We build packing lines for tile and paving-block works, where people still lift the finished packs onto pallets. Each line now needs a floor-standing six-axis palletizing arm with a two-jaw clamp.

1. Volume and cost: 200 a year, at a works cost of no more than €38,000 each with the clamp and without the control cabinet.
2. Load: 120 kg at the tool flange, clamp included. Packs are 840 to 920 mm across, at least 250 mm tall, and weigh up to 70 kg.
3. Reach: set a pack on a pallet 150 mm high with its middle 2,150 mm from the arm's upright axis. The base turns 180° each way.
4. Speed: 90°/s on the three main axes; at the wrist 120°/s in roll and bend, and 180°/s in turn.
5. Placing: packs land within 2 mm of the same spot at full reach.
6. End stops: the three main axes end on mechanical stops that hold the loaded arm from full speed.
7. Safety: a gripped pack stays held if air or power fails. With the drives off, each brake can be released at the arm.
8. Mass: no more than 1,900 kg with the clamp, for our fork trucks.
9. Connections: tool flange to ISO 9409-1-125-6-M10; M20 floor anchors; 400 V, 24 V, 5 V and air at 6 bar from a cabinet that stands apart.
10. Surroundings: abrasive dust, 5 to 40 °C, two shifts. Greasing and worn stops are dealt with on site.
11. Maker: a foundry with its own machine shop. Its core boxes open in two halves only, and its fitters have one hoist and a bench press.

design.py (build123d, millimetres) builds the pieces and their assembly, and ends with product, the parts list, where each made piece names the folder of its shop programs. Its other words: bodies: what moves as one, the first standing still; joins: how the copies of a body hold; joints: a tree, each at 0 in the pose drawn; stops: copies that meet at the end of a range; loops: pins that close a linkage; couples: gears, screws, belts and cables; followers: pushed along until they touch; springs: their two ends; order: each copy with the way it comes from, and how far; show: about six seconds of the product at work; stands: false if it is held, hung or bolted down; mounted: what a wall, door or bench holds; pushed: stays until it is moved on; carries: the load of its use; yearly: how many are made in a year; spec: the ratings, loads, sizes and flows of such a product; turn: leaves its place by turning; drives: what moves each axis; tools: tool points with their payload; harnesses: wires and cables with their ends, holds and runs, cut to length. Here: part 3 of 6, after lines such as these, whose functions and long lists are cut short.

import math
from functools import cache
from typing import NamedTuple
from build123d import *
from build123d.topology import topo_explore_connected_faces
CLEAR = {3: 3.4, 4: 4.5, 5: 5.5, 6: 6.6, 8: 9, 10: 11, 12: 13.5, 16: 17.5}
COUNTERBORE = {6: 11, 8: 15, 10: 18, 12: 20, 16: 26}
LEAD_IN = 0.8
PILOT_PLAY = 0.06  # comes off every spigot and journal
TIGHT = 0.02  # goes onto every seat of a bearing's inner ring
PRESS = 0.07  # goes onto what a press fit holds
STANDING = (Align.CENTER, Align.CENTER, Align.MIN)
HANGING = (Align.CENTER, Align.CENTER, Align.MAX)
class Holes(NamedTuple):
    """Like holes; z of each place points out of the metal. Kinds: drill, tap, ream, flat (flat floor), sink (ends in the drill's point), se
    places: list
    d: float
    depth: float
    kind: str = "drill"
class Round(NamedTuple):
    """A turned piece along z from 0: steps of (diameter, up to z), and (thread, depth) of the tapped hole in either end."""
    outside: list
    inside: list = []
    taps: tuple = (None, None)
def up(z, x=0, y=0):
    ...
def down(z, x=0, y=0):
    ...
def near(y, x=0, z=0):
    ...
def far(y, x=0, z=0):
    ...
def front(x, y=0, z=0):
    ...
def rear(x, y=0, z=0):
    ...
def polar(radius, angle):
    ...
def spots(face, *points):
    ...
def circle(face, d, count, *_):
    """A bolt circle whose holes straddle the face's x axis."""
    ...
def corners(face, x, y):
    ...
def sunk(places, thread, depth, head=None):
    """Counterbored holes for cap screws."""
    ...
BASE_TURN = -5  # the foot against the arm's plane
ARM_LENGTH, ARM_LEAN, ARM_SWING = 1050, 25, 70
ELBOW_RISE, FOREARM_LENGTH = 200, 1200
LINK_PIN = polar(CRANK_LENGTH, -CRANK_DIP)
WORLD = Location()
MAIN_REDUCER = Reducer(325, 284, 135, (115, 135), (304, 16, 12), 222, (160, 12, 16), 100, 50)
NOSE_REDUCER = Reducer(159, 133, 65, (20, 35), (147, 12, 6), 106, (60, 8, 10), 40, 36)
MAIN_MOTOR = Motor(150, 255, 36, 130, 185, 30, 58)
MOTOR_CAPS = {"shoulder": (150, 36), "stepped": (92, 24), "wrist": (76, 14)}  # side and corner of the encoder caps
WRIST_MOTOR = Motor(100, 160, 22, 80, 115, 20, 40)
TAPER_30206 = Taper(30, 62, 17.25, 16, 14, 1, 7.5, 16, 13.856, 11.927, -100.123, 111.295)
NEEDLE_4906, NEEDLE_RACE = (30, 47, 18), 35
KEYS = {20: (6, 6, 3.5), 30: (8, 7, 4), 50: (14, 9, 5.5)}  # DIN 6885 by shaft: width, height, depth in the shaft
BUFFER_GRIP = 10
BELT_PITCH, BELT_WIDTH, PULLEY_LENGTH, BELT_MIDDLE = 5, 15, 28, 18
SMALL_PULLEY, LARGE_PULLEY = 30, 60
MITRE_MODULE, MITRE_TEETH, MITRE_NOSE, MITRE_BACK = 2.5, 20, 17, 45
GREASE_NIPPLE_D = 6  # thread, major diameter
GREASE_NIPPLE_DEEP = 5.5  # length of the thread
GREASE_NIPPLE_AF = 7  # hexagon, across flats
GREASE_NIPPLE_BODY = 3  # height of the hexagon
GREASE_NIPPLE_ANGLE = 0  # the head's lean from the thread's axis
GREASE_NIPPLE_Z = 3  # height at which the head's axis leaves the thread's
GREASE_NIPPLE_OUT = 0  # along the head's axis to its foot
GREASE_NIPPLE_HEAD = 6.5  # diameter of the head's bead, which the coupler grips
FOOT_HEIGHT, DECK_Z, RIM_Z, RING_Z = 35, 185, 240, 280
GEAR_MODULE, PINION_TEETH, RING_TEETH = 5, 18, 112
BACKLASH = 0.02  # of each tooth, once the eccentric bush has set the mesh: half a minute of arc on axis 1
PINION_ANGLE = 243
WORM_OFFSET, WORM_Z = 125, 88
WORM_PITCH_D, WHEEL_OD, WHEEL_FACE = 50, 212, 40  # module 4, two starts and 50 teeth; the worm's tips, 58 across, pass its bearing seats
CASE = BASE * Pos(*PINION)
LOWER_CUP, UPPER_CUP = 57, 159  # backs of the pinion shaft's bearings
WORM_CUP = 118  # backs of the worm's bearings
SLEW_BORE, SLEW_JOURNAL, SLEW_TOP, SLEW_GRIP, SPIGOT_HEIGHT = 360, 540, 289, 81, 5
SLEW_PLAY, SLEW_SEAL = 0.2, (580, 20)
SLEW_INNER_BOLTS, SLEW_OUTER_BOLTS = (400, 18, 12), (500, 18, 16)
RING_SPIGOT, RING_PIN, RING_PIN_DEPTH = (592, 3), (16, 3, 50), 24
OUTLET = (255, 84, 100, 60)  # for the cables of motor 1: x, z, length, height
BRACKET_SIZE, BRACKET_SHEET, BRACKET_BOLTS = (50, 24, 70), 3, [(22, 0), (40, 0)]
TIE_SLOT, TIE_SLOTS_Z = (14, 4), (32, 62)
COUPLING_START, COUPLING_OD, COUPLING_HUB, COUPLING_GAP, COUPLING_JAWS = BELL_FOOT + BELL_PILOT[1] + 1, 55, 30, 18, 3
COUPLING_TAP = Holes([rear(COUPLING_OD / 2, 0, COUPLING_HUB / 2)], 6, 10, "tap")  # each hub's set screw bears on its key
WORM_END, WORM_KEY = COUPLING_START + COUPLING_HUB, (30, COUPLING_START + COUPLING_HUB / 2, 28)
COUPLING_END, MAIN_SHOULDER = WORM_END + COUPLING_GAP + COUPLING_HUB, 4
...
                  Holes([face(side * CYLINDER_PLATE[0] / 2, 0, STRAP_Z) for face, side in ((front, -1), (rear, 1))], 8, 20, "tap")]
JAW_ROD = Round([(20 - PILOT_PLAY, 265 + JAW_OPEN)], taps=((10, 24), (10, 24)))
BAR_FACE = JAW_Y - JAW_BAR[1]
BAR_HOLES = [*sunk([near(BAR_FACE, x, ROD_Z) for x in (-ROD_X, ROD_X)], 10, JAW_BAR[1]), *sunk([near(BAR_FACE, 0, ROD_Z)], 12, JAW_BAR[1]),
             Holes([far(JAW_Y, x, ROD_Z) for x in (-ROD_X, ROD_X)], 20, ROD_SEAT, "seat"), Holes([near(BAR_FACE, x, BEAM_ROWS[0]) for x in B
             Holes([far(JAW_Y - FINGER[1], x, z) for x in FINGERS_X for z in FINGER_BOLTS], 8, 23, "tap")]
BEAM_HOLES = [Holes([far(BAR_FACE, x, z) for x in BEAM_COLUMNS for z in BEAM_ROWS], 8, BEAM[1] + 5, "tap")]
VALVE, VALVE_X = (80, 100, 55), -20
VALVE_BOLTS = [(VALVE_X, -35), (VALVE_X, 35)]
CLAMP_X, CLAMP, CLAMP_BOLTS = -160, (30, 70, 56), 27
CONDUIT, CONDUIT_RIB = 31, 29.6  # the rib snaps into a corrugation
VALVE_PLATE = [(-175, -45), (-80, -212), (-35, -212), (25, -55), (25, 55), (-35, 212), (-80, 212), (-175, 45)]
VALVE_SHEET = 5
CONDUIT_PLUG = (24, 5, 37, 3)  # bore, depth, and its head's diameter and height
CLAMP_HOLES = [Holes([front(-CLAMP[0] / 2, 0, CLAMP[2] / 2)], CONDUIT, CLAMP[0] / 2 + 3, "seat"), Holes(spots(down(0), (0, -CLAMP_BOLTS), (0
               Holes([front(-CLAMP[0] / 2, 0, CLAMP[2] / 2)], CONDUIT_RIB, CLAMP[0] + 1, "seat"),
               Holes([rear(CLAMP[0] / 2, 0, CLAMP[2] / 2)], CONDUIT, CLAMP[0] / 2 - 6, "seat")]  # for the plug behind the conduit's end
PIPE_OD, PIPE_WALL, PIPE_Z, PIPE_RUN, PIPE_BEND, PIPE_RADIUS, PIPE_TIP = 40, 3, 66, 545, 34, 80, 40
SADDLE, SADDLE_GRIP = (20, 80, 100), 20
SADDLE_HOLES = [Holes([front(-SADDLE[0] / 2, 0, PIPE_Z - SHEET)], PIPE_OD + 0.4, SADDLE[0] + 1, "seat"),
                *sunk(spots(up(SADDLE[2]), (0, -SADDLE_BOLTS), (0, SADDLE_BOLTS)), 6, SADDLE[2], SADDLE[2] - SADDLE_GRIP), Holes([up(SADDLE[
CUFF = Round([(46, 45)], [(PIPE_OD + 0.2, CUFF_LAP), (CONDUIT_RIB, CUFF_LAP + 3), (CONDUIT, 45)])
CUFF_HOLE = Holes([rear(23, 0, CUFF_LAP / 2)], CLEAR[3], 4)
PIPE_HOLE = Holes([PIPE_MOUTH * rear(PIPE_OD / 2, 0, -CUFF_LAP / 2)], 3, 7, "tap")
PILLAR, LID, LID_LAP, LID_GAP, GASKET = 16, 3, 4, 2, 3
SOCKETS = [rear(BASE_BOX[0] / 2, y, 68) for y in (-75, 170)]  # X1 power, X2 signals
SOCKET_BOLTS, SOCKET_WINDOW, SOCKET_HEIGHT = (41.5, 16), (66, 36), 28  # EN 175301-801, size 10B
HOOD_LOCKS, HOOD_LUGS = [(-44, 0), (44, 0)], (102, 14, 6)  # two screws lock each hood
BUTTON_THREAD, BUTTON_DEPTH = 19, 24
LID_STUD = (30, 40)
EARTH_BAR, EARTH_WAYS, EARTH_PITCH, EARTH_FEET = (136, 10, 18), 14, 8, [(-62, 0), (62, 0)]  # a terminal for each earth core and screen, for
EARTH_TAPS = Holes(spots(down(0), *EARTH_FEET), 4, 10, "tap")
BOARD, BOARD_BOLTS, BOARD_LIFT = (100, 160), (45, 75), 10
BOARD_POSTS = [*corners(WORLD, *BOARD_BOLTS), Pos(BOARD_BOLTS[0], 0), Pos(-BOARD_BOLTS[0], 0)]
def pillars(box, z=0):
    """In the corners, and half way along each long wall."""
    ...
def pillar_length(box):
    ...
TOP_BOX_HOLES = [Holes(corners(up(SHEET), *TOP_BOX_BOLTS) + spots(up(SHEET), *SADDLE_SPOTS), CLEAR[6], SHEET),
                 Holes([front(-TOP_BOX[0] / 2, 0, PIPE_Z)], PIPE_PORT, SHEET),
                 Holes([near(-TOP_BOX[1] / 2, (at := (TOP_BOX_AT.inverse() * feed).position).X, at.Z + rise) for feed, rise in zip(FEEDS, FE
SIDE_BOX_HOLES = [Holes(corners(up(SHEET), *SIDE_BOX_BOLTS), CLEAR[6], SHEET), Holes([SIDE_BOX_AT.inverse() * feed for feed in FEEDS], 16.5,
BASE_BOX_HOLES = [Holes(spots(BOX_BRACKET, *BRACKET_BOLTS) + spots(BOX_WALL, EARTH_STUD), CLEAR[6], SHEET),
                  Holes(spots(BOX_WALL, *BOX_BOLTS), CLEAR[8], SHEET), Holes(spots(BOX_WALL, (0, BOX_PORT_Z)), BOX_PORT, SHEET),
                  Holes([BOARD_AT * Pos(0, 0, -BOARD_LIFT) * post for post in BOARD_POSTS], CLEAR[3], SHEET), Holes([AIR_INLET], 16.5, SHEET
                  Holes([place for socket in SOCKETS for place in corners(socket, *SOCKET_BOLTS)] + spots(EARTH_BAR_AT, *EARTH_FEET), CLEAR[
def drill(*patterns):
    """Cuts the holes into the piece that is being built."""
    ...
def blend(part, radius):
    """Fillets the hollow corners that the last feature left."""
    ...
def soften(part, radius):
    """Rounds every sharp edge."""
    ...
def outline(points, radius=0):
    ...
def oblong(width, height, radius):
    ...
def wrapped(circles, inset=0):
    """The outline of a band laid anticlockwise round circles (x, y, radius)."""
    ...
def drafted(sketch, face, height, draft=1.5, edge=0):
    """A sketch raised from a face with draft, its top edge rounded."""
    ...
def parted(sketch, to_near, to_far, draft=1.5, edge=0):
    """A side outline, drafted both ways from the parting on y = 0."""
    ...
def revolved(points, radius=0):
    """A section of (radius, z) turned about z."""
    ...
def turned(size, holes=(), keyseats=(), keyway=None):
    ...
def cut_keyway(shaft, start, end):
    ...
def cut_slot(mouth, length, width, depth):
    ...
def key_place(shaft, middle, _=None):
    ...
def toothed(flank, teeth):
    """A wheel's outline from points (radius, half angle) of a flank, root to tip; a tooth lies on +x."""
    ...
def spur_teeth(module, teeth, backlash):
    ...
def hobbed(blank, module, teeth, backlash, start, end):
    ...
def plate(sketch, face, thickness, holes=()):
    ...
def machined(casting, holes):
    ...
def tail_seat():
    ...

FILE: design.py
@cache
def counterweight_casting():
    start, stop = WEIGHT_GAP
    with BuildPart() as part:
        add(parted(outline(WEIGHT, 16), WEIGHT_NEAR, WEIGHT_FAR, 1))
        with BuildSketch(Plane(DISH_TOP * rear(-320))) as top:  # dish and gap
            with Locations((0, DISH_RADIUS - WEIGHT_DISH)):
                Circle(DISH_RADIUS)
            with Locations(((start + stop) / 2, 0)):
                Rectangle(stop + WEIGHT_NEAR, 120, align=(Align.MAX, Align.CENTER), mode=Mode.INTERSECT)
            add(outline([(start, 40), (start + 6, -WEIGHT_GAP_DEPTH), (stop - 3, -WEIGHT_GAP_DEPTH), (stop + 6, 40)]))
            fillet([v for v in top.vertices() if v.X > 0 > v.Y], 8)
        extrude(amount=400, mode=Mode.SUBTRACT)
        with BuildSketch(Plane(up(0, WEIGHT[2][0], (start + stop) / 2 + 1.5))):  # the gap runs on down the back
            SlotOverall(70, stop - start - 12)
        extrude(amount=150, both=True, mode=Mode.SUBTRACT)
        soften(part, 5)
        with BuildSketch(Plane(WEIGHT_TOP * rear(-320))):  # flutes in the underside keep the sections thin enough to freeze sound
            for y, depth in WEIGHT_FLUTES:
                with Locations((y, -depth)):
                    SlotOverall(120, FLUTE_WIDTH, rotation=90, align=(Align.MAX, Align.CENTER))
        extrude(amount=400, mode=Mode.SUBTRACT)
        with BuildSketch(Plane(rear(400, 0, TAIL_TOP - 46))):  # channel for the crank's tail
            RectangleRounded(2 * LUG_OUT + 20, 100, 4)
        extrude(amount=400, mode=Mode.SUBTRACT)
        extrude(up(TAIL_TOP) * tail_seat(), amount=8)
    return part.part


def make_counterweight():
    return machined(counterweight_casting(), WEIGHT_HOLES)


def link_side():
    with BuildSketch() as sketch:
        Rectangle(LINK_WIDTH, ARM_LENGTH, align=(Align.CENTER, Align.MIN))
        with Locations((0, 0), (0, ARM_LENGTH)):
            Circle(LINK_EYE)
        fillet([v for v in sketch.vertices() if abs(abs(v.X) - LINK_WIDTH / 2) < 0.01], 40)
    return sketch.sketch


@cache
def link_casting():
    with BuildPart() as part:
        add(parted(link_side(), LINK_THICK / 2, LINK_THICK / 2, 1.5, 5))
    return part.part


def make_link():
    return machined(link_casting(), LINK_HOLES + LINK_GREASE)


def make_link_pin():
    return turned(LINK_AXLE)


def make_link_spacer():
    return turned(LINK_SPACER)


def make_locating_cap():
    return turned(LOCATING_CAP, LOCATING_HOLES)


def make_link_cap():
    return turned(LINK_CAP)


# ---------------------------------------------------------------- balancer
def tube(d, wall, length):
    with BuildPart() as part:
        with BuildSketch():
            Circle(d / 2)
            Circle(d / 2 - wall, mode=Mode.SUBTRACT)
        extrude(amount=length)
    return part.part


def make_spring():
    return tube(SPRING_OD, SPRING_WIRE, SPRING_LENGTH)

@cache
def lower_hanger_casting():
    """A thick block on a flat eye, with a horn for each centre rod and a boss for its cross bolt."""
    with BuildPart() as part:
        add(parted(wrapped([(0, 0, HANGER_EYE), (0, 90, 39)]), 7, 14))
        with Locations(near(0)):
            Cone(HANGER_EYE - 2, HANGER_EYE - 3, 14, align=STANDING)
        add(parted(outline(BLOCK + [(-x, z) for x, z in BLOCK[::-1]], 8), BLOCK_HALF, BLOCK_HALF, 1.5, 4))
        with Locations(*[up(HORN_TOP, x) for x in SPRINGS_X]):
            Cylinder(HORN / 2, HORN_TOP - BLOCK[-1][1] + 10, align=HANGING)
        with BuildSketch(mode=Mode.PRIVATE) as boss:
            Circle(BLOCK_BOSS / 2)
        add([half for x in SPRINGS_X for half in parted(Pos(x, BOSS_Z) * boss.sketch, BOSS_FACE, BOSS_FACE, 2, 2)])
    return part.part


def make_lower_hanger():
    return machined(lower_hanger_casting(), LOWER_HANGER_HOLES.values())


@cache
def upper_hanger_casting():
    """A yoke: a hub in a web between two deep legs."""
    width, depth = YOKE_LEG
    with BuildSketch() as web:
        add(outline([(-SPRING_APART, -24), (SPRING_APART, -24), (SPRING_APART, 104), (36, 104), (18, 62), (-18, 62), (-36, 104), (-SPRING_APART, 104)], 10))
    with BuildSketch() as hub:
        Circle(YOKE_HUB)
    with BuildPart() as part:
        add(parted(web.sketch, YOKE_WEB, YOKE_WEB, 1.5, 4))
        add(parted(hub.sketch, YOKE_HALF, YOKE_HALF, 1.5, 3))
        add([half for x in SPRINGS_X for half in parted(Pos(x, LEG_END / 2) * oblong(width, LEG_END + 60, 13), depth / 2, depth / 2, 1.5, 10)])
        split(bisect_by=Plane(up(LEG_END)), keep=Keep.BOTTOM)
    return part.part


def make_upper_hanger():
    return machined(upper_hanger_casting(), UPPER_HANGER_HOLES.values())


def make_hanger_washer():
    return turned(HANGER_WASHER)


def make_lower_cup():
    return turned(LOWER_CUP_SIZE, [LOWER_CUP_HOLES])


def make_upper_cup():
    return turned(UPPER_CUP_SIZE, [UPPER_CUP_HOLES])


def make_centre_rod():
    return turned(CENTRE_ROD, [CENTRE_ROD_HOLE])


def make_side_rod():
    return turned(SIDE_ROD)


def make_anchor_pin():
    return turned(ANCHOR_PIN)


def make_spring_pivot():
    return turned(SPRING_PIVOT, PIVOT_HOLES)


def make_elbow_cap():
    return turned(ELBOW_CAP)


def make_elbow_shaft():
    return turned(ELBOW_SHAFT)


# ---------------------------------------------------------------- elbow housing and axis 4
def lugged_barrel():
    with BuildSketch() as side:
        add(wrapped([(*LINK_PIN, 42), (108, 34, 34)]))
        add(outline([(LUG_FRONT, 115), (LUG_FRONT, 24), (LUG_BACK, 24), (LUG_BACK, 115)]))
        fillet(side.vertices().sort_by_distance((LUG_BACK, 50))[0], LUG_ROOT)
    with BuildPart() as gap:
        extrude(near(0) * outline(LUG_GAP, 15), amount=LUG_IN, both=True)
        fillet(gap.faces().filter_by(Axis.Y).edges(), 6)
    with BuildPart() as part:
        extrude(near(0) * side.sketch, amount=LUG_OUT, both=True)
        extrude(rear(LUG_RIB_X[0]) * outline(LUG_RIB), amount=LUG_RIB_X[1] - LUG_RIB_X[0])
        blend(part, 6)
        add(gap.part, mode=Mode.SUBTRACT)
        with Locations(rear(BARREL_FRONT, 0, ELBOW_RISE)):
            barrel = Cylinder(BARREL_RADIUS, BARREL_BACK - BARREL_FRONT, align=STANDING)
        blend(part, LUG_BLEND)
        extrude(near(0) * wrapped(LUG_SWEEP), amount=LUG_OUT + LUG_BLEND, both=True, mode=Mode.SUBTRACT)
        add(barrel)
    return part.part


@cache
def elbow_housing_casting():
    with BuildPart() as part:
        add(parted(outline(EAR, 14), EAR_OUT, EAR_OUT, 1, 6))
        roof = [(EAR_IN, -100), (EAR_OUT + 9, -100), (EAR_OUT + 9, 49), (108, 176), (60, 176), (60, 128), (112, 122), (EAR_IN, 58)]
        extrude([rear(0) * outline([(side * y, z) for y, z in roof]).face() for side in (-1, 1)], amount=250, both=True, mode=Mode.INTERSECT)
        with Locations(SIDE_BOX_AT * Pos(15, 0, -9)):  # step for the side box
            Box(SIDE_BOX[0] + 38, SIDE_BOX[1] + 4, 100, align=STANDING, mode=Mode.SUBTRACT)
        extrude(rear(-60) * outline([(-EAR_IN - 2, 58), (-EAR_IN - 2, 94), (-116, 94), (-116, 150), (-70, 130), (-92, 88), (-150, 78)]), amount=210)
        with Locations(near(-EAR_FACE), far(EAR_FACE)):
            Cone(68, 67, 10, align=HANGING)
        add(lugged_barrel())
        with Locations(*[TOP_BOX_AT * Pos(x, 0) for x in (*SADDLES_X, TOP_BOX_BOLTS[0])]):
            Box(28, 150, 36, align=HANGING)
        blend(part, 6)
        with Locations(SIDE_BOX_AT):
            Box(124, 74, 22, align=HANGING)
        blend(part, 3)
        room = [(0, BARREL_FRONT), (88, BARREL_FRONT), (88, -163), (100, -155), (100, ROLL_SEAT - 42), (77, ROLL_SEAT - 30), (77, BARREL_BACK), (0, BARREL_BACK)]
        add(rear(0, 0, ELBOW_RISE) * revolved(room), mode=Mode.SUBTRACT)
        blend(part, 10)
    return part.part


def make_elbow_housing():
    return machined(elbow_housing_casting(), ELBOW_HOLES.values())


def make_roll_shaft():
    return turned(ROLL_SHAFT, ROLL_SHAFT_HOLES)


def make_cable_tube():
    return turned(CABLE_TUBE)


def make_roll_pinion():
    return hobbed(turned(ROLL_PINION_BLANK, keyway=20), ROLL_MODULE, ROLL_PINION, ROLL_BACKLASH, 0, ROLL_FACE)


def make_roll_wheel():
    return hobbed(turned(ROLL_WHEEL_BLANK, keyway=50), ROLL_MODULE, ROLL_WHEEL, ROLL_BACKLASH, 0, ROLL_FACE)


def make_drum_plate():
    with BuildPart() as part:
        Cylinder(DRUM_PLATE_OD / 2, DRUM_PLATE, align=STANDING)
        Cylinder((GEAR_BORE - 2 * PILOT_PLAY) / 2, DRUM_SPIGOT, align=HANGING)
        drill(*DRUM_PLATE_HOLES)
    return part.part


def make_drum():
    with BuildPart() as part:
        for inset, mode in ((0, Mode.ADD), (DRUM_SHEET, Mode.SUBTRACT)):
            with BuildSketch(Plane.XZ) as section:
                Rectangle(DRUM_BORE / 2 + DRUM_SHEET - inset, DRUM_LENGTH - inset, align=(Align.MIN, Align.MIN))
                fillet(section.vertices().group_by(Axis.X)[-1].sort_by(Axis.Y)[-1], DRUM_CORNER - inset)
            revolve(axis=Axis.Z, mode=mode)
        drill(*DRUM_HOLES)
    return part.part


def make_forearm_tube():
    return tube(TUBE_OD, TUBE_WALL, TUBE_LENGTH)


def make_root_flange():
    return turned(ROOT_FLANGE, ROOT_FLANGE_HOLES)


def make_wrist_flange():
    return turned(WRIST_FLANGE, WRIST_FLANGE_HOLES)


# ---------------------------------------------------------------- wrist
@cache
def wrist_housing_casting():
    with BuildPart() as part:
        add(parted(wrapped(WRIST_SIDE), -WRIST_NEAR, WRIST_FAR, 1))
        add(drafted(wrapped([(0, 0, 136), (200, 0, 114)]), far(WRIST_GAP), WRIST_FAR - WRIST_GAP))
        blend(part, 6)
        with BuildSketch(Plane(rear(300, (WRIST_FAR - 102) / 2))) as neck:
            Rectangle(WRIST_FAR + 102, 208)
            fillet(neck.vertices().group_by(Axis.X)[0], 42)
        extrude(amount=WRIST_BACK - 300)
        blend(part, 6)
        extrude(HATCH_AT * oblong(*HATCH[:2], 10), amount=-14)
        with BuildSketch(Plane(up(0, -20))):  # the fork
            RectangleRounded(400, 2 * WRIST_GAP, 20)
        extrude(amount=150, both=True, mode=Mode.SUBTRACT)
        with BuildSketch(Plane(near(WRIST_FAR - 16, 290))):  # motor bay
            RectangleRounded(196, 214, 52)
        extrude(amount=WRIST_FAR - WRIST_NEAR - 32, mode=Mode.SUBTRACT)
        with BuildSketch(Plane(rear(330, 20))):
            RectangleRounded(208, 170, 40)
        extrude(amount=WRIST_BACK - 356, mode=Mode.SUBTRACT)
        for face in (near(WRIST_NEAR, MOTOR_6_X), far(WRIST_FAR, MOTOR_5_X)):
            extrude(face * oblong(WRIST_MOTOR.side + 5, WRIST_MOTOR.side + 8, 8), amount=-20, mode=Mode.SUBTRACT)
        extrude(HATCH_AT * oblong(*HATCH_WINDOW, 15), amount=-30, mode=Mode.SUBTRACT)
        with Locations(rear(WRIST_BACK, -10, 14)):
            Cylinder(45, 30, align=HANGING, mode=Mode.SUBTRACT)
    return part.part


def make_wrist_housing():
    return machined(wrist_housing_casting(), WRIST_HOLES.values())


def hatch_side():
    with BuildSketch() as sketch:
        RectangleRounded(*HATCH[:2], 10)
        with Locations(*corners(WORLD, *HATCH_BOLTS)):
            Circle(CLEAR[6] / 2, mode=Mode.SUBTRACT)
    return sketch.sketch


def make_wrist_hatch():
    return plate(hatch_side(), WORLD, HATCH[2])


def hatch_gasket_side():
    with BuildSketch() as sketch:
        add(hatch_side())
        RectangleRounded(*HATCH_WINDOW, 15, mode=Mode.SUBTRACT)
    return sketch.sketch


def make_hatch_gasket():
    return plate(hatch_gasket_side(), WORLD, GASKET)


def cover_body(circles, dome, inset):
    with BuildPart() as part:
        add(drafted(wrapped(circles, inset), WORLD, COVER_DEPTH - inset, 3, (36 if dome else 14) - inset))
        if dome:
            with BuildSketch(Plane(near(0, MOTOR_6_X))) as section:
                add(outline([(0, 20), (108 - inset, 20), (104 - inset, 56 - inset / 2), (76 - inset / 2, DOME_DEPTH - inset), (0, DOME_DEPTH - inset)]))
                fillet([v for v in section.vertices() if v.X > 1 and v.Y > 21], 22 - inset)
            revolve(axis=Axis((MOTOR_6_X, 0, 0), (0, 0, 1)))
    return part.part


def cover_casting(circles, bolts, dome):
    with BuildPart() as room:
        add(cover_body(circles, dome, COVER_WALL))
        for x, y in bolts:  # lugs that run into the wall
            outward = math.degrees(math.atan2(y, x - min(max(x, 0), 283)))
            add(drafted(oblong(60, 24, 11), Pos(x, y) * Rot(0, 0, outward) * down(DOME_DEPTH, 18), DOME_DEPTH, 2), mode=Mode.SUBTRACT)
    with BuildPart() as part:
        add(cover_body(circles, dome, 0))
        add(room.part, mode=Mode.SUBTRACT)
    return part.part


def cover_holes(bolts):
    return sunk(spots(up(COVER_DEPTH), *bolts), 6, COVER_DEPTH, COVER_DEPTH - COVER_GRIP)


def make_near_cover():
    return machined(cover_casting(NEAR_COVER, NEAR_COVER_BOLTS, True), cover_holes(NEAR_COVER_BOLTS))


def make_far_cover():
    return machined(cover_casting(FAR_COVER, FAR_COVER_BOLTS, False), cover_holes(FAR_COVER_BOLTS))


def slide_plate_side():
    with BuildSketch() as sketch:
        RectangleRounded(*SLIDE_PLATE[:2], 15)
        Circle(WRIST_MOTOR.pilot / 2 + 0.15, mode=Mode.SUBTRACT)
        with Locations(*circle(WORLD, WRIST_MOTOR.circle, 4)):
            Circle(CLEAR[8] / 2, mode=Mode.SUBTRACT)
        with Locations(*corners(WORLD, *SLIDE_BOLTS)):  # slots to tension the belt
            SlotOverall(14, CLEAR[8], mode=Mode.SUBTRACT)
    return sketch.sketch


def make_slide_plate():
    return plate(slide_plate_side(), WORLD, SLIDE_PLATE[2])


@cache
def hand_casting():
    with BuildPart() as part:
        add(far(0) * revolved([(0, HAND_NEAR), (HAND_RADIUS - 12, HAND_NEAR), (HAND_RADIUS - 3, -70), (HAND_RADIUS, 0), (HAND_RADIUS - 3, 70), (HAND_RADIUS - 12, BEND_OUTPUT + 4), (0, BEND_OUTPUT + 4)]))
        add(revolved([(0, -20), (66, -20), (76, -80), (NOSE_RADIUS, -112), (NOSE_RADIUS, -NOSE_END + 6), (NOSE_RADIUS - 4, -NOSE_END), (0, -NOSE_END)]))
        with Locations(far(-60)):  # room for the mitre gears
            Cylinder(56, 108, align=STANDING, mode=Mode.SUBTRACT)
        blend(part, 6)
        with Locations(down(-80)):
            Cylinder(55, 100, align=STANDING, mode=Mode.SUBTRACT)
        blend(part, 6)
    return part.part


def make_hand():
    return machined(hand_casting(), HAND_HOLES.values())


def make_trunnion():
    return turned(TRUNNION, TRUNNION_HOLES)


def make_cross_shaft():
    return turned(CROSS_SHAFT, keyseats=CROSS_KEYS)


def make_tool_flange():
    return turned(TOOL_FLANGE, TOOL_FLANGE_HOLES)


# ---------------------------------------------------------------- clamp
@cache
def clamp_head_casting():
    width, length, height = HEAD
    with BuildPart() as room:
        add(drafted(oblong(width - 2 * HEAD_WALL, length - 2 * HEAD_WALL, 24), up(-height), height - 8 - HEAD_WALL, 3, 8))
        with Locations(up(-HEAD_SEAT)):
            Cone(82, 86, 20, align=STANDING, mode=Mode.SUBTRACT)
        add([drafted(oblong(244, 32, 6), down(-4, 0, side * y), HEAD_SEAT - 4, 10) for y in GUIDE_PLATES_Y for side in (-1, 1)], mode=Mode.SUBTRACT)
    with BuildPart() as part:
        add(drafted(oblong(width, length, 30), up(-height), height - 8, 3, 14))
        Cone(92, 88, 10, align=HANGING)
        blend(part, 6)
        add(room.part, mode=Mode.SUBTRACT)
        blend(part, 3)
    return part.part


def make_clamp_head():
    with BuildPart() as part:
        add(clamp_head_casting())
        Cylinder((TOOL_RECESS - PILOT_PLAY) / 2, HEAD_SPIGOT, align=STANDING)  # ISO 9409-1-125-6-M10
        drill(*HEAD_HOLES)
    return part.part


def hanging_plate(size, holes):
    with BuildPart() as part:
        with Locations(up(-HEAD_SEAT)):
            Box(*size, align=HANGING)
        drill(*holes)
    return part.part


def make_guide_plate():
    return hanging_plate(GUIDE_PLATE, GUIDE_HOLES)


def make_cylinder_plate():
    return hanging_plate(CYLINDER_PLATE, CYLINDER_HOLES)


def strap_side():
    with BuildSketch() as sketch:
        RectangleRounded(*STRAP[:2], 4)
        with Locations((-GUIDE_PLATES_Y[0], 0), (GUIDE_PLATES_Y[0], 0)):
            Circle(CLEAR[8] / 2, mode=Mode.SUBTRACT)
    return sketch.sketch


def make_tie_strap():
    return plate(strap_side(), WORLD, STRAP[2])


def grip_side():
    with BuildSketch() as sketch:
        with Locations((0, GRIP_BOTTOM + GRIP_PLATE[2] / 2)):
            RectangleRounded(GRIP_PLATE[0], GRIP_PLATE[2], 3)
        with Locations(*[(x, BEAM_ROWS[0]) for x in BEAM_BOLTS]):
            Circle(CLEAR[8] / 2, mode=Mode.SUBTRACT)
        with Locations(*[(x, FINGER_BOLTS[1]) for x in FINGERS_X]):
            Circle(COUNTERBORE[8] / 2, mode=Mode.SUBTRACT)
    return sketch.sketch


def make_grip_plate():
    return plate(grip_side(), near(GRIP_PLATE[1]), GRIP_PLATE[1])


def lining_side():
    return Pos(0, GRIP_BOTTOM + LINING[2] / 2) * oblong(LINING[0], LINING[2], 3)


def make_jaw_lining():
    return plate(lining_side(), near(LINING[1]), LINING[1])


def make_jaw_rod():
    return turned(JAW_ROD)


def make_jaw_bar():
    with BuildPart() as part:
        with Locations((JAW_BAR_X, JAW_Y - JAW_BAR[1] / 2, JAW_BAR_Z)):
            Box(*JAW_BAR)
        for slot in FINGER_SLOTS:
            cut_slot(*slot)
        drill(*BAR_HOLES)
    return part.part


def beam_side():
    return Pos(0, BEAM_TOP - BEAM[2] / 2) * oblong(BEAM[0], BEAM[2], 3)


def make_jaw_beam():
    return plate(beam_side(), near(BAR_FACE), BEAM[1], BEAM_HOLES)


def finger_side():
    with BuildSketch() as sketch:
        with Locations((0, BEAM_TOP - FINGER[2] / 2)):
            RectangleRounded(FINGER[0], FINGER[2], 3)
        with Locations(*[(0, z) for z in FINGER_BOLTS + PAD_BOLTS]):
            Circle(CLEAR[8] / 2, mode=Mode.SUBTRACT)
    return sketch.sketch


def make_finger():
    return plate(finger_side(), near(FINGER[1]), FINGER[1])


def pad_side():
    return Pos(0, BEAM_TOP - FINGER[2] + FINGER_PAD[2] / 2) * oblong(FINGER_PAD[0], FINGER_PAD[2], 3)


def pad_holes():
    return [Holes([near(0, 0, z) for z in PAD_BOLTS], 8, FINGER_PAD[1] + 5, "tap")]


def make_finger_pad():
    return plate(pad_side(), near(FINGER_PAD[1]), FINGER_PAD[1], pad_holes())


def valve_plate_side():
    with BuildSketch() as sketch:
        add(outline(VALVE_PLATE, 8))
        with Locations(*[(-GUIDE_BOLTS_X, side * GUIDE_PLATES_Y[1]) for side in (-1, 1)]):
            Circle(CLEAR[8] / 2, mode=Mode.SUBTRACT)
        with Locations(*VALVE_BOLTS, (CLAMP_X, -CLAMP_BOLTS), (CLAMP_X, CLAMP_BOLTS)):
            Circle(CLEAR[6] / 2, mode=Mode.SUBTRACT)
    return sketch.sketch


def make_valve_plate():
    return plate(valve_plate_side(), WORLD, VALVE_SHEET)


def make_conduit_block():
    with BuildPart() as part:
        Box(*CLAMP, align=STANDING)
        drill(*CLAMP_HOLES)
    return part.part


# ---------------------------------------------------------------- boxes, pipe and board
def tray(size, holes, windows=()):
    """A box folded from one blank, with relieved corners."""
    length, width, height = size
    outer = SHEET + BEND
    with BuildPart() as part:
        for reach, span, turns in ((length / 2, width, (0, 180)), (width / 2, length, (90, 270))):
            with BuildSketch(Plane.XZ, mode=Mode.PRIVATE) as fold:
                Polygon((0, 0), (reach, 0), (reach, height), (reach - SHEET, height), (reach - SHEET, SHEET), (0, SHEET), align=None)
                fillet(fold.vertices().sort_by_distance((reach, 0))[0], outer)
                fillet(fold.vertices().sort_by_distance((reach - SHEET, SHEET))[0], BEND)
            for turn in turns:
                extrude(Rot(0, 0, turn) * fold.sketch, amount=span / 2 - outer - 2, both=True)
                with Locations(Rot(0, 0, turn) * up(height, reach - SHEET / 2)):
                    Box(SHEET, span - 2 * SHEET - 0.6, height - outer - 2, align=HANGING)
        drill(*holes)
        for window in windows:
            extrude(window * oblong(*SOCKET_WINDOW, 3), amount=-SHEET, mode=Mode.SUBTRACT)
    return part.part


def lid_side(size):
    with BuildSketch() as sketch:
        RectangleRounded(size[0] + 2 * LID_LAP, size[1] + 2 * LID_LAP, LID_LAP)
        with Locations(*pillars(size), *([LID_STUD] if size is BASE_BOX else [])):
            Circle(CLEAR[6] / 2, mode=Mode.SUBTRACT)
    return sketch.sketch


def gasket_side(size):
    with BuildSketch() as sketch:
        RectangleRounded(size[0] + 2 * LID_LAP, size[1] + 2 * LID_LAP, LID_LAP)
        Rectangle(size[0] - 2 * (SHEET + LID_LAP), size[1] - 2 * (SHEET + LID_LAP), mode=Mode.SUBTRACT)
        with Locations(*pillars(size)):
            Rectangle(PILLAR, PILLAR, mode=Mode.SUBTRACT)
    return sketch.sketch


def pillar_tap(box):
    return Holes([up(pillar_length(box))], 6, 16, "tap")


def pillar(box):
    with BuildPart() as part:
        Box(PILLAR, PILLAR, pillar_length(box), align=STANDING)
        drill(pillar_tap(box))
    return part.part


def make_top_box():
    return tray(TOP_BOX, TOP_BOX_HOLES)


def make_side_box():
    return tray(SIDE_BOX, SIDE_BOX_HOLES)


def make_base_box():
    return tray(BASE_BOX, BASE_BOX_HOLES, SOCKETS)


def make_top_lid():
    return plate(lid_side(TOP_BOX), WORLD, LID)


def make_side_lid():
    return plate(lid_side(SIDE_BOX), WORLD, LID)


def make_base_lid():
    return plate(lid_side(BASE_BOX), WORLD, LID)


def make_top_gasket():
    return plate(gasket_side(TOP_BOX), WORLD, GASKET)


def make_side_gasket():
    return plate(gasket_side(SIDE_BOX), WORLD, GASKET)


def make_base_gasket():
    return plate(gasket_side(BASE_BOX), WORLD, GASKET)


def make_long_pillar():
    return pillar(TOP_BOX)


def make_short_pillar():
    return pillar(SIDE_BOX)


def make_base_pillar():
    return pillar(BASE_BOX)


def make_cable_bracket():
    length, width, height = BRACKET_SIZE
    with BuildPart() as part:
        with BuildSketch(Plane.XZ) as fold:
            Polygon((0, 0), (length, 0), (length, BRACKET_SHEET), (BRACKET_SHEET, BRACKET_SHEET), (BRACKET_SHEET, height), (0, height), align=None)
            fillet(fold.vertices().sort_by_distance((0, 0))[0], 2 * BRACKET_SHEET)
            fillet(fold.vertices().sort_by_distance((BRACKET_SHEET, BRACKET_SHEET))[0], BRACKET_SHEET)
        extrude(amount=width / 2, both=True)
        drill(Holes(spots(up(BRACKET_SHEET), *BRACKET_BOLTS), CLEAR[6], BRACKET_SHEET))
        with BuildSketch(Plane.YZ):
            with Locations(*[(0, z) for z in TIE_SLOTS_Z]):
                SlotOverall(*TIE_SLOT)
        extrude(amount=BRACKET_SHEET, mode=Mode.SUBTRACT)
    return part.part

def make_guide_pipe():
    with BuildPart() as part:
        with BuildLine(Plane.XZ):
            Line((0, 0), (-PIPE_RUN, 0))
            CenterArc((-PIPE_RUN, PIPE_RADIUS), PIPE_RADIUS, -90, -PIPE_BEND)
            x, z = polar(PIPE_RADIUS, -90 - PIPE_BEND)
            run, rise = polar(PIPE_TIP, 180 - PIPE_BEND)
            Line((x - PIPE_RUN, z + PIPE_RADIUS), (x + run - PIPE_RUN, z + rise + PIPE_RADIUS))
        with BuildSketch(Plane.YZ):
            Circle(PIPE_OD / 2)
            Circle(PIPE_OD / 2 - PIPE_WALL, mode=Mode.SUBTRACT)
        sweep()
        drill(PIPE_HOLE)
    return part.part


def make_pipe_saddle():
    with BuildPart() as part:
        Box(*SADDLE, align=STANDING)
        drill(*SADDLE_HOLES)
    return part.part


def make_cuff():
    return turned(CUFF, [CUFF_HOLE])


def make_brake_board():
    return plate(oblong(*BOARD, 2), WORLD, 1.6, [Holes([up(1.6) * post for post in BOARD_POSTS], 3.2, 1.6)])


# ---------------------------------------------------------------- bought parts
def make_screw(standard, d, length):
    with BuildPart() as part:
        Cylinder(d / 2, length, align=HANGING)
        if standard == "ISO4017":
            with BuildSketch():
                RegularPolygon(0.75 * d, 6, major_radius=False)
            extrude(amount=0.625 * d)
            return part.part
        if standard == "ISO4026":
            with BuildSketch():
                RegularPolygon(d / 4, 6, major_radius=False)
            extrude(amount=-0.4 * d, mode=Mode.SUBTRACT)
            return part.part
        if standard == "ISO7380":
            head, height, key = 1.75 * d, 0.55 * d, {6: 4, 8: 5}[d]
            add(revolved([(0, 0), (head / 2, 0), (head / 2, 0.15 * height), (0.42 * head, 0.55 * height), (0.26 * head, height), (0, height)]))
        else:
            head, height, key = {3: 5.5, 4: 7, 6: 10, 8: 13, 10: 16, 12: 18, 16: 24}[d], d, {3: 2.5, 4: 3, 6: 5, 8: 6, 10: 8, 12: 10, 16: 14}[d]
            Cylinder(head / 2, height, align=STANDING)
        with BuildSketch(Plane.XY.offset(height)):
            RegularPolygon(key / 2, 6, major_radius=False)
        extrude(amount=-0.55 * height, mode=Mode.SUBTRACT)
    return part.part


def make_nut(d, flats, height):
    with BuildPart() as part:
        with BuildSketch():
            RegularPolygon(flats / 2, 6, major_radius=False)
            Circle(d / 2, mode=Mode.SUBTRACT)
        extrude(amount=height)
    return part.part


def make_ring(bore, outside, width):
    return tube(outside, (outside - bore) / 2, width)


def make_dowel():
    return turned(Round([(10, 24)]))


def make_diamond_pin():
    """Its head is relieved along x, toward the dowel or spigot that centres the joint; its two narrow lands let their distance be 0.14 out either way."""
    with BuildPart() as part:
        add(turned(Round([(10 + PRESS, 11), (10 - PILOT_PLAY, 24)])))
        with BuildSketch(Plane.XY.offset(12)):
            Circle(6)
            Polygon((3.5, 0), (0, 7), (-3.5, 0), (0, -7), align=None, mode=Mode.SUBTRACT)
        extrude(amount=12, mode=Mode.SUBTRACT)
    return part.part


def make_spring_pin():
    d, wall, length = RING_PIN
    with BuildPart() as part:
        add(turned(Round([(d, length)], [(d - 2 * wall, length)])))
        Box(d, wall / 2, length, align=(Align.MIN, Align.CENTER, Align.MIN), mode=Mode.SUBTRACT)
    return part.part


def make_key(shaft, length):
    with BuildPart() as part:
        with BuildSketch():
            SlotOverall(length, KEYS[shaft][0], rotation=90)
        extrude(amount=KEYS[shaft][1])
    return part.part


def make_seal(shaft, outside, width):
    """Its back lies on z = 0; lip and open side look along z."""
    r, big = shaft / 2, outside / 2
    return revolved([(r + 1.5, 0), (big, 0), (big, width), (big - 2, width), (big - 2, 2), (r + 3, 2), (r + 2, width - 1), (r, width - 2), (r, width - 3)])


def make_wiper(rod, outside, width):
    """Its back lies on z = 0; the lip looks along z."""
    r, big = rod / 2, outside / 2
    return revolved([(r + 1, 0), (big, 0), (big, width), (r, width), (r, width - 1)])


def make_cup(size):
    slope = math.tan(math.radians(size.angle))
    with BuildPart() as part:
        Cylinder(size.od / 2, size.cup, align=STANDING)
        fillet(part.edges().filter_by(GeomType.CIRCLE).sort_by(Axis.Z)[0], size.corner)
        Cone(0.04 - size.apex * slope, 0.04 + (size.cup - size.apex) * slope, size.cup, align=STANDING, mode=Mode.SUBTRACT)
    return part.part


def make_cone(size):
    """The inner ring with its cage and rollers."""
    half, long, nose = math.radians(size.angle - size.lean), 0.68 * size.cone, size.width - size.cone
    low, high = size.width - 0.87 * size.cone, size.width - 0.19 * size.cone
    small, large = [(z - size.apex) * math.tan(math.radians(size.lean) - half) + 0.05 for z in (low, high)]
    cage, flare = (size.bore + size.od) / 4 + 0.2 * size.roller, 0.41 * size.cone * math.tan(math.radians(size.lean))
    lip, rib = 0.12 * size.roller, 0.35 * size.roller
    with BuildPart() as part:
        with Locations((0, 0, (low + high) / 2)):
            Cone(cage - flare, cage + flare, 0.82 * size.cone)
            Cone(cage - flare - lip, cage + flare - lip, 0.82 * size.cone, mode=Mode.SUBTRACT)
        with Locations(*[Rot(0, 0, 360 * k / size.rollers) * Pos(0, 0, size.apex) * Rot(0, size.lean, 0) * Pos(0, 0, size.reach) for k in range(size.rollers)]):
            Cone((size.reach - long / 2) * math.tan(half), (size.reach + long / 2) * math.tan(half), long)
        with BuildSketch(Plane.XZ):
            Polygon((size.bore / 2, nose), (small + lip, nose), (small + lip, low), (small, low), (large, high), (large + rib, high), (large + rib, size.width), (size.bore / 2, size.width), align=None)
        revolve(axis=Axis.Z)
        fillet(part.edges().filter_by(GeomType.CIRCLE).group_by(Axis.Z)[-1].sort_by(SortBy.RADIUS)[0], size.corner)
    return part.part


def make_ball_ring(bore, outside, width, inner):
    """The outer ring, or the inner one with the envelope of its balls."""
    pitch, ball = (bore + outside) / 4, 0.15 * (outside - bore)
    low, high = (bore / 2, pitch - 0.6 * ball) if inner else (pitch + 0.6 * ball, outside / 2)
    with BuildPart() as part:
        with BuildSketch(Plane.XZ) as section:
            Polygon((low, 0), (high, 0), (high, width), (low, width), align=None)
            chamfer(section.vertices().group_by(Axis.X)[0 if inner else -1], 0.7)
            with Locations((pitch, width / 2)):
                Circle(ball if inner else ball + 0.05, mode=Mode.ADD if inner else Mode.SUBTRACT)
        revolve(axis=Axis.Z)
    return part.part


def make_needle_ring(inner):
    """The inner ring, or the outer one with the envelope of its needles and seals; the middle lies on z = 0."""
    bore, outside, width = NEEDLE_4906
    low, high = (bore, NEEDLE_RACE) if inner else (NEEDLE_RACE + PILOT_PLAY, outside)
    with BuildPart() as part:
        with BuildSketch(Plane.XZ) as section:
            with Locations(((low + high) / 4, 0)):
                Rectangle((high - low) / 2, width if inner else width - 1)
            chamfer(section.vertices(), 0.3)
            if not inner:
                with Locations((outside / 2, 0)):  # grease groove
                    Circle(1, mode=Mode.SUBTRACT)
        revolve(axis=Axis.Z)
    return part.part


def slewing_race(gap):
    return [(226 + gap, 205), (236 + gap, 215), (226 + gap, 225), (226 + gap, 238), (236 + gap, 248), (226 + gap, 258)]


def make_slewing_inner():
    with BuildPart() as part:
        top = DECK_Z + SLEW_GRIP + 13
        add(revolved([(SLEW_BORE / 2, DECK_Z), (226, DECK_Z), *slewing_race(0), (226, top), (SLEW_BORE / 2, top)]))
        drill(*sunk(circle(up(top), *SLEW_INNER_BOLTS), 12, top - DECK_Z))
    return part.part


def make_slewing_outer():
    with BuildPart() as part:
        extrude(up(193) * Rot(0, 0, PINION_ANGLE + BASE_TURN - TABLE_TURN) * spur_teeth(GEAR_MODULE, RING_TEETH, BACKLASH), amount=42)
        with Locations(up(193)):
            Cylinder((SLEW_JOURNAL - SLEW_PLAY) / 2, SLEW_TOP - 193, align=STANDING)
        add(revolved([(0, 190), (226.1, 190), *slewing_race(0.1), (226.1, SLEW_TOP), (0, SLEW_TOP)]), mode=Mode.SUBTRACT)
        drill(slewing_taps(), Holes([RACE_GREASE * up(SLEW_TOP)], 6, 45), Holes([RACE_GREASE * front(-16, 0, 248)], 4, 16))
    return part.part


def slewing_taps():
    return Holes(circle(up(SLEW_TOP), *SLEW_OUTER_BOLTS), 16, 32, "tap")


def make_worm():
    shoulder, seat, pitch = WORM_CUP - TAPER_30206.width, (TAPER_30206.bore + TIGHT) / 2, WORM_PITCH_D / 2
    with BuildPart() as part:
        add(revolved([(0, -117), (seat, -117), (seat, -shoulder), (19, -shoulder), (19, -45), (pitch, -40), (pitch, 40), (19, 45), (19, shoulder), (seat, shoulder),
                      (seat, WORM_END - LEAD_IN), (seat - LEAD_IN, WORM_END), (0, WORM_END)]))
        add(key_place(*WORM_KEY) * make_key(30, WORM_KEY[2]), mode=Mode.SUBTRACT)
    return part.part


def make_worm_wheel():
    low, high = WHEEL_HUB
    rim = [(80, 10), (80, WHEEL_FACE / 2), (WHEEL_OD / 2, WHEEL_FACE / 2)]
    with BuildPart() as part:
        with BuildSketch(Plane.XZ):
            add(outline([(25, low), (32, low), (36, 66), (45, 78), *[(r, WORM_Z - z) for r, z in rim], *[(r, WORM_Z + z) for r, z in rim[::-1]], (45, 98), (38, high), (25, high)]))
            with Locations((WORM_OFFSET, WORM_Z)):
                Circle(WORM_PITCH_D / 2 + 0.5, mode=Mode.SUBTRACT)
        revolve(axis=Axis.Z)
        cut_keyway(50, low, high)
    return part.part


def coupling_sectors(count, start):
    """Jaws or spider arms; each takes a quarter of the pitch of one hub's jaws."""
    half = 45 / COUPLING_JAWS
    with BuildSketch() as sketch:
        with PolarLocations(0, count, start):
            Polygon(polar(8, -half), polar(40, -half), polar(40, half), polar(8, half), align=None)
        Circle(COUPLING_OD / 2, mode=Mode.INTERSECT)
    return sketch.sketch


def make_coupling_hub():
    with BuildPart() as part:
        Cylinder(COUPLING_OD / 2, COUPLING_HUB, align=STANDING)
        extrude(coupling_sectors(COUPLING_JAWS, 90 / COUPLING_JAWS), amount=COUPLING_HUB + COUPLING_GAP - 2)
        drill(Holes([down(0)], 30, COUPLING_HUB + COUPLING_GAP, "seat"), COUPLING_TAP)
        cut_keyway(30, 0, COUPLING_HUB)
    return part.part


def make_coupling_spider():
    with BuildPart() as part:
        with BuildSketch():
            add(coupling_sectors(2 * COUPLING_JAWS, 0))
            Circle(14.5)
        extrude(amount=COUPLING_GAP)
    return part.part


def make_breather():
    with BuildPart() as part:
        add(revolved([(0, -55), (2, -55), (2, -12), (6, -12), (6, 11), (9, 11), (9, 17), (6, 19), (0, 19)]))
        add(make_nut(10, 18, 6))
    return part.part


def make_grease_nipple_nipple():
    lean = math.radians(GREASE_NIPPLE_ANGLE)
    along = (math.sin(lean), 0, math.cos(lean))
    with BuildPart() as nipple:
        Cylinder(GREASE_NIPPLE_D / 2, GREASE_NIPPLE_DEEP, align=(Align.CENTER, Align.CENTER, Align.MAX))
        chamfer(nipple.edges().group_by(Axis.Z)[0], 0.6)
        with BuildSketch():
            RegularPolygon(GREASE_NIPPLE_AF / 2, 6, major_radius=False, rotation=30)  # a flat faces +x
        extrude(amount=GREASE_NIPPLE_BODY)
        with BuildSketch(Plane(origin=(0, 0, GREASE_NIPPLE_Z), x_dir=(along[2], 0, -along[0]), z_dir=(0, -1, 0))):  # half the head
            f = GREASE_NIPPLE_OUT
            Polygon((0, 0), (3, 0), (3, f), (2.45, f + 1.4), (2.45, f + 2.8), (GREASE_NIPPLE_HEAD / 2, f + 3.8), (GREASE_NIPPLE_HEAD / 2, f + 4.9), (1.6, f + 7.5), (0, f + 7.5), align=None)
        revolve(axis=Axis((0, 0, GREASE_NIPPLE_Z), along))
        with Locations(Plane(origin=(0, 0, GREASE_NIPPLE_Z), x_dir=(along[2], 0, -along[0]), z_dir=along).offset(GREASE_NIPPLE_OUT + 7.5)):
            Cylinder(1, 1, mode=Mode.SUBTRACT)
            with Locations((0, 0, -0.9)):
                Sphere(0.9)  # the ball that closes it
        with Locations((0, 0, -GREASE_NIPPLE_DEEP)):
            Cylinder(1.25, GREASE_NIPPLE_DEEP + GREASE_NIPPLE_Z, align=(Align.CENTER, Align.CENTER, Align.MIN), mode=Mode.SUBTRACT)
    return nipple.part


def make_tube_liner():
    bore = CABLE_TUBE.inside[0][0] / 2
    return revolved([(bore - 1.2, -1), (bore - 0.2, -2), (bore + 1.5, -2), (bore + 1.5, 0), (bore + TIGHT, 0), (bore + TIGHT, 10), (bore - 1.2, 10)])


def ridge(radius, z):
    """The section of a built-in bearing, which holds two parts of a unit together."""
    return [(radius, z - 4), (radius + 4, z), (radius, z + 4)]


def make_reducer_case(size):
    bore, (low, high) = size.output / 2 + 0.05, size.flange
    body, rim = (size.body - 2 * PILOT_PLAY) / 2, (size.od - 2 * PILOT_PLAY) / 2
    back = [(body, high), (body, size.length)] if high < size.length else []
    with BuildPart() as part:
        add(revolved([(bore, 6), (body - 1, 6), (body, 7), (body, low), (rim, low), (rim, high), *back, (bore, size.length), *ridge(bore, size.length - 14)[::-1], *ridge(bore, 18)[::-1]]))
        drill(Holes(circle(up(high), *size.case_bolts), CLEAR[size.case_bolts[2]], high - low))
    return part.part


def carrier_grip(size):
    return size.length - 3 - size.output_bolts[2]


def nose_taps():
    return Holes(circle(down(0), *NOSE_REDUCER.output_bolts), 10, 22, "tap")


def make_reducer_output(size, hollow=0):
    bore, rim, back = size.input / 2 + 0.05, size.output / 2, size.length - 2
    with BuildPart() as part:
        add(revolved([(hollow / 2, 5), (size.recess / 2, 5), (size.recess / 2, 1), (size.recess / 2 + 1, 0), (rim - 1, 0), (rim - PILOT_PLAY, 1), (rim - PILOT_PLAY, 5),
                      *ridge(rim, 18), *ridge(rim, size.length - 14), (rim, back), (bore, back), *ridge(bore, 30)[::-1], (bore, 12), (hollow / 2, 12)]))
        drill(*([nose_taps()] if size is NOSE_REDUCER else sunk(circle(up(back), *size.output_bolts), size.output_bolts[2], back)))
    return part.part


def make_reducer_input(size, steps, shaft, keyed, bore=0):
    """The input shaft; steps (diameter, up to z) follow its journal, and it is keyed about z = keyed."""
    radius, end = size.input / 2, steps[-1][1]
    points, start = [(bore / 2, 14), (radius, 14), *ridge(radius, 30)], 40
    for d, z in steps:
        points += [(d / 2, start), (d / 2, z)]
        start = z
    with BuildPart() as part:
        add(revolved([*points, (bore / 2, end)]))
        if size is MAIN_REDUCER:
            drill(Holes([up(end)], shaft, 50, "flat"))
            cut_keyway(shaft, end - 50, end)
        else:
            add(key_place(shaft, keyed) * make_key(shaft, 18))
            drill(*([] if bore else [Holes([up(end)], 8, 20, "tap")]))
    return part.part


def motor_sockets(size):
    """Mouths of the power and the feedback socket."""
    if size is MAIN_MOTOR:
        return [near(-size.side / 2 - 16, x, 35 - size.length) for x in (-20, 20)]
    return [near(-44, x, 16 - size.length) for x in (-11, 11)]


def motor_taps():
    return Holes(circle(up(0), WRIST_MOTOR.circle, 4), 8, 14, "tap")


def make_motor_case(size, style):
    """Flange, stator, brake and encoder cap."""
    large = size is MAIN_MOTOR
    flange, cap = (18, 70) if large else (14, 32)

    def octagon(side, corner):
        half = side / 2
        return outline([tuple(Vector(*point).rotate(Axis.Z, turn))[:2] for turn in (0, 90, 180, 270) for point in ((half, half - corner), (half - corner, half))], 4)

    with BuildPart() as part:
        extrude(oblong(size.side, size.side, 8), amount=-flange)
        extrude(octagon(size.side - 4, size.corner - 2), amount=cap - size.length)
        if large:
            with BuildSketch(Plane.XY.offset(-flange - 6)):  # grooves along the stator
                with PolarLocations(size.side / 2 - 2, 4), GridLocations(0, 26, 1, 3):
                    Rectangle(5, 8)
            extrude(amount=flange + cap + 34 - size.length, mode=Mode.SUBTRACT)
            extrude(up(cap + 22 - size.length) * octagon(size.side, size.corner), amount=-16)
        extrude(up(-size.length) * octagon(*MOTOR_CAPS[style]), amount=cap)
        if style == "stepped":  # terminal box under the sockets
            extrude(near(-size.side / 2 + 3, 0, cap / 2 + 10 - size.length) * oblong(72, cap - 16, 6), amount=-40)
        Cylinder(size.pilot / 2 - PILOT_PLAY, 3.5, align=STANDING)
        with Locations(*motor_sockets(size)):
            if large:
                Cylinder(12, 17, align=HANGING)
            else:
                Box(16, 14, 7, align=HANGING)
        add(rotor_body(size, 0.05), mode=Mode.SUBTRACT)
        drill(Holes(circle(up(0), size.circle, 4), CLEAR[10], flange) if large else motor_taps())
    return part.part


def rotor_body(size, gap):
    neck, core, back, shoulder = (size.shaft + 5) / 2 + gap, size.side / 4 + gap, -0.6 * size.length - gap, MAIN_SHOULDER if size is MAIN_MOTOR else 12
    return revolved([(0, back), (core, back), (core, gap - 25), (neck, gap - 25), (neck, shoulder), (0, shoulder)])


def make_motor_rotor(size):
    with BuildPart() as part:
        add(rotor_body(size, 0))
        Cylinder(size.shaft / 2, size.shaft_length - 0.5, align=STANDING)
        length = 40 if size is MAIN_MOTOR else 20
        add(key_place(size.shaft, size.shaft_length - 4 - length / 2) * make_key(size.shaft, length))
        drill(Holes([up(size.shaft_length - 0.5)], 8, 20, "tap"))
    return part.part


def pulley_radius(teeth):
    """Over the teeth, for HTD 5M."""
    return teeth * BELT_PITCH / (2 * math.pi) - 0.57


def make_pulley(teeth):
    rim = pulley_radius(teeth)
    with BuildPart() as part:
        add(revolved([(10, 0), (13.5, 0), (18, 2), (18, 8), (rim + 2.5, 8), (rim + 2.5, 9.5), (rim, 9.5), (rim, 26.5), (rim + 2.5, 26.5), (rim + 2.5, PULLEY_LENGTH), (10, PULLEY_LENGTH)]))
        with BuildSketch(Plane.XY.offset(9.5)):
            with PolarLocations(rim - 0.6, teeth):
                Circle(1.55)
        extrude(amount=17, mode=Mode.SUBTRACT)
        cut_keyway(20, 0, PULLEY_LENGTH)
    return part.part


def make_belt(teeth, distance):
    wheels = [(0, 0, pulley_radius(teeth)), (distance, 0, pulley_radius(SMALL_PULLEY))]
    with BuildPart() as part:
        with BuildSketch():
            add(wrapped(wheels, -1.8))
            add(wrapped(wheels, -0.03), mode=Mode.SUBTRACT)
        extrude(amount=BELT_WIDTH / 2, both=True)
    return part.part


def make_mitre_gear():
    """Its pitch cone has its tip at the origin and opens along z."""
    pitch, cone = MITRE_MODULE * MITRE_TEETH / 2, math.radians(45)
    base, addendum = math.asin(math.sin(cone) * math.cos(math.radians(20))), math.atan(MITRE_MODULE * math.sin(cone) / pitch)

    def roll(angle):
        return math.acos(math.cos(angle) / math.cos(base)) / math.sin(base) - math.acos(math.tan(base) / math.tan(angle))

    flank = [(pitch * math.tan(a), math.degrees(0.94 * math.pi / (2 * MITRE_TEETH) + roll(cone) - roll(a))) for a in (base + 0.001, cone, cone + addendum)]
    teeth = toothed([(pitch * math.tan(cone - 1.3 * addendum), flank[0][1]), *flank], MITRE_TEETH).outer_wire()
    with BuildPart() as part:
        add(Solid.make_loft([Pos(0, 0, z) * teeth.scale(z / pitch, about=(0, 0, 0)) for z in (14, 30)], ruled=True))
        add(revolved([(0, MITRE_NOSE + 2), (17, MITRE_NOSE + 2), (21, 15), (35, 15), (20, 30), (0, 30)]), mode=Mode.INTERSECT)
        add(revolved([(0, MITRE_NOSE), (13.5, MITRE_NOSE), (18, 26), (18, MITRE_BACK - 2), (13.5, MITRE_BACK), (0, MITRE_BACK)]))
        Cylinder(10, MITRE_BACK, align=STANDING, mode=Mode.SUBTRACT)
        cut_keyway(20, 0, MITRE_BACK)
    return part.part


def make_buffer(size):
    return plate(oblong(*size[:2], 4), WORLD, size[2], sunk([up(size[2])], 10, size[2], size[2] - BUFFER_GRIP))


def cylinder_taps():
    return Holes(corners(up(0), CYLINDER_BOLTS, CYLINDER_BOLTS), 10, 18, "tap")


def cylinder_ports():
    return [down(z, x, CYLINDER_SIDE / 2 + 12) for x, z in ((-9, -30), (9, -40 - STROKE))]


def switch_lead():
    """Where the lead leaves the piston switch, which answers within 2 of the shut end."""
    return down(-36 - STROKE, -7, CYLINDER_SIDE / 2 + 2.5)


def make_cylinder_body():
    with BuildPart() as part:
        extrude(oblong(CYLINDER_SIDE, CYLINDER_SIDE, 6), amount=-CYLINDER_LENGTH)
        add(revolved([(0, 0), (10.05, 0), (10.05, -18), (CYLINDER_BORE / 2, -18), (CYLINDER_BORE / 2, -30 - STROKE), (0, -30 - STROKE)]), mode=Mode.SUBTRACT)
        with Locations(*cylinder_ports()):  # push-in elbows
            Cylinder(6, 20, align=HANGING)
            with Locations((0, 7, -14)):
                Box(10, 14, 10)
        with Locations(switch_lead()):
            Box(6, 5, 24, align=HANGING)
        drill(cylinder_taps())
    return part.part


def make_cylinder_rod():
    tip, piston = GUIDE_PLATES_Y[0] + GUIDE_PLATE[1] / 2 - JAW_Y, CYLINDER_BORE / 2 - 0.05
    with BuildPart() as part:
        add(revolved([(0, tip), (10, tip), (10, -18 - JAW_OPEN), (piston, -18 - JAW_OPEN), (piston, -30 - JAW_OPEN), (0, -30 - JAW_OPEN)]))
        drill(Holes([up(tip)], 12, 22, "tap"))
    return part.part


def valve_taps():
    return Holes([down(0, 0, y) for _, y in VALVE_BOLTS], 6, 16, "tap")


def valve_inlets():
    """Coil socket, air inlet and pressure switch socket."""
    return [front(-VALVE[0] / 2 - 8, y, CLAMP[2] / 2) for y in (-17, 0, 17)]


def valve_outlets():
    return [rear(VALVE[0] / 2 + 8, y, 38) for y in (-36, -14, 36, 14)]


def valve_sockets():
    """For the piston switches of the near and the far jaw."""
    return [face(side * (VALVE[1] / 2 + 8), 25, 16) for face, side in ((near, -1), (far, 1))]


def make_valve():
    with BuildPart() as part:
        Box(*VALVE[:2], 46, align=STANDING)
        with GridLocations(0, 25, 1, 4):
            Box(VALVE[0] - 8, 21, VALVE[2], align=STANDING)
        with Locations(*valve_inlets(), *valve_outlets(), *valve_sockets()):
            Cylinder(6, 9, align=HANGING)
        drill(valve_taps())
    return part.part


def make_gland(thread, bore):
    with BuildPart() as part:
        add(make_nut(bore, thread + 6, 7))
        add(revolved([(bore / 2, -10), (thread / 2, -10), (thread / 2, 20), (bore / 2 + 2, 26), (bore / 2, 26)]))
    return part.part


def feed_ends(rise):
    """Mouths of a feed-through elbow in the side box and in the top box."""
    return down(-14), far(74, 0, rise)


def make_feed(rise, d):
    with BuildPart() as part:
        Cylinder(8, 14, align=HANGING)
        add(make_nut(4, 22, 14))
        Cylinder(d / 2, rise, align=STANDING)
        with Locations(feed_ends(rise)[1]):
            Cylinder(8, 74, align=HANGING)
        with Locations((0, 0, rise)):
            Sphere(14)
    return part.part


def make_grommet(hole):
    r = hole / 2
    return revolved([(r - 3, -3), (r + 2.5, -3), (r + 2.5, 0), (r, 0), (r, SHEET), (r + 2.5, SHEET), (r + 2.5, SHEET + 3), (r - 3, SHEET + 3)])


def make_zero_plug():
    shank, length, head, height = ZERO_PLUG
    return revolved([(0, -length), (shank / 2 - LEAD_IN, -length), (shank / 2, 2 - length), (shank / 2, 0), (head / 2, 0), (head / 2, height), (0, height)])


def make_conduit_plug():
    bore, depth, head, height = CONDUIT_PLUG
    return revolved([(bore / 2, -depth), (CONDUIT / 2 - LEAD_IN, -depth), (CONDUIT / 2, LEAD_IN - depth), (CONDUIT / 2, 0), (head / 2, 0), (head / 2, height), (bore / 2, height)])


def make_release_button():
    """Its face lies sunk in a guard collar."""
    r = BUTTON_THREAD / 2
    return revolved([(0, -BUTTON_DEPTH), (r - 2, -BUTTON_DEPTH), (r - 2, -14), (r, -14), (r, 0), (13, 0), (13, 7), (12, 8), (9, 8), (9, 3), (0, 3)])


def make_outlet_liner():
    with BuildPart() as part:
        with BuildSketch():
            SlotOverall(*OUTLET[2:])
            SlotOverall(OUTLET[2] - 6, OUTLET[3] - 6, mode=Mode.SUBTRACT)
        extrude(amount=-22)
    return part.part


def make_air_inlet():
    with BuildPart() as part:
        Cylinder(8, 16, align=HANGING)
        add(drafted(oblong(46, 46, 8), WORLD, 22, 3, 3))
        add(up(22) * make_nut(6, 22, 7))
        Cylinder(8, 42, align=STANDING)
        drill(Holes([up(42)], 6, 58))
    return part.part


def earth_way(k):
    """The mouth of a terminal of the earth bar, counted from 0."""
    return far(EARTH_BAR[1] / 2, EARTH_PITCH * (k - (EARTH_WAYS - 1) / 2), EARTH_BAR[2] - 7)


def make_earth_bar():
    length, width, height = EARTH_BAR
    with BuildPart() as part:
        Box(length, width, height, align=STANDING)
        Box(EARTH_WAYS * EARTH_PITCH, width, height / 3, align=STANDING, mode=Mode.SUBTRACT)
        with Locations(up(height)), GridLocations(EARTH_PITCH, 0, EARTH_WAYS, 1):  # clamping screws
            Cylinder(3, 3, align=STANDING)
        drill(Holes([earth_way(k) for k in range(EARTH_WAYS)], 4.5, width))
        drill(EARTH_TAPS)
    return part.part


def socket_taps():
    return Holes(corners(down(0), *SOCKET_BOLTS), 4, 8, "tap")


def lock_taps():
    return Holes(spots(up(SOCKET_HEIGHT), *HOOD_LOCKS), 6, 14, "tap")


def make_socket():
    with BuildPart() as part:
        extrude(oblong(HOOD_LUGS[0], 44, 4), amount=8)
        extrude(oblong(74, 42, 4), amount=SOCKET_HEIGHT)
        extrude(oblong(*HOOD_LUGS[:2], 6), amount=SOCKET_HEIGHT)
        extrude(oblong(SOCKET_WINDOW[0] - 2, SOCKET_WINDOW[1] - 2, 3), amount=-10)
        extrude(up(SOCKET_HEIGHT) * oblong(66, 35, 3), amount=-14, mode=Mode.SUBTRACT)
        drill(socket_taps(), lock_taps())
    return part.part


def make_plug_hood():
    """The plug of a cable from the cabinet: insert, hood, gland, and a lug for a locking screw on each side."""
    foot, top = up(SOCKET_HEIGHT), up(SOCKET_HEIGHT + 58)
    with BuildPart() as part:
        add(drafted(oblong(74, 44, 8), foot, 58, 4, 3))
        extrude(foot * oblong(65.8, 34.8, 3), amount=-13)
        extrude(foot * oblong(*HOOD_LUGS[:2], 6), amount=HOOD_LUGS[2])
        add(top * make_nut(20, 32, 9))
        add(top * revolved([(0, 0), (15, 0), (15, 26), (11, 34), (0, 34)]))
        drill(Holes(spots(foot * up(HOOD_LUGS[2]), *HOOD_LOCKS), CLEAR[6], HOOD_LUGS[2] + 1, "flat"))
    return part.part


# ---------------------------------------------------------------- places of the units
PINION_AT = CASE * Rot(0, 0, PINION_ANGLE + 180 + 180 / PINION_TEETH)
PINION_BEARINGS = [CASE * up(UPPER_CUP), CASE * down(LOWER_CUP)]
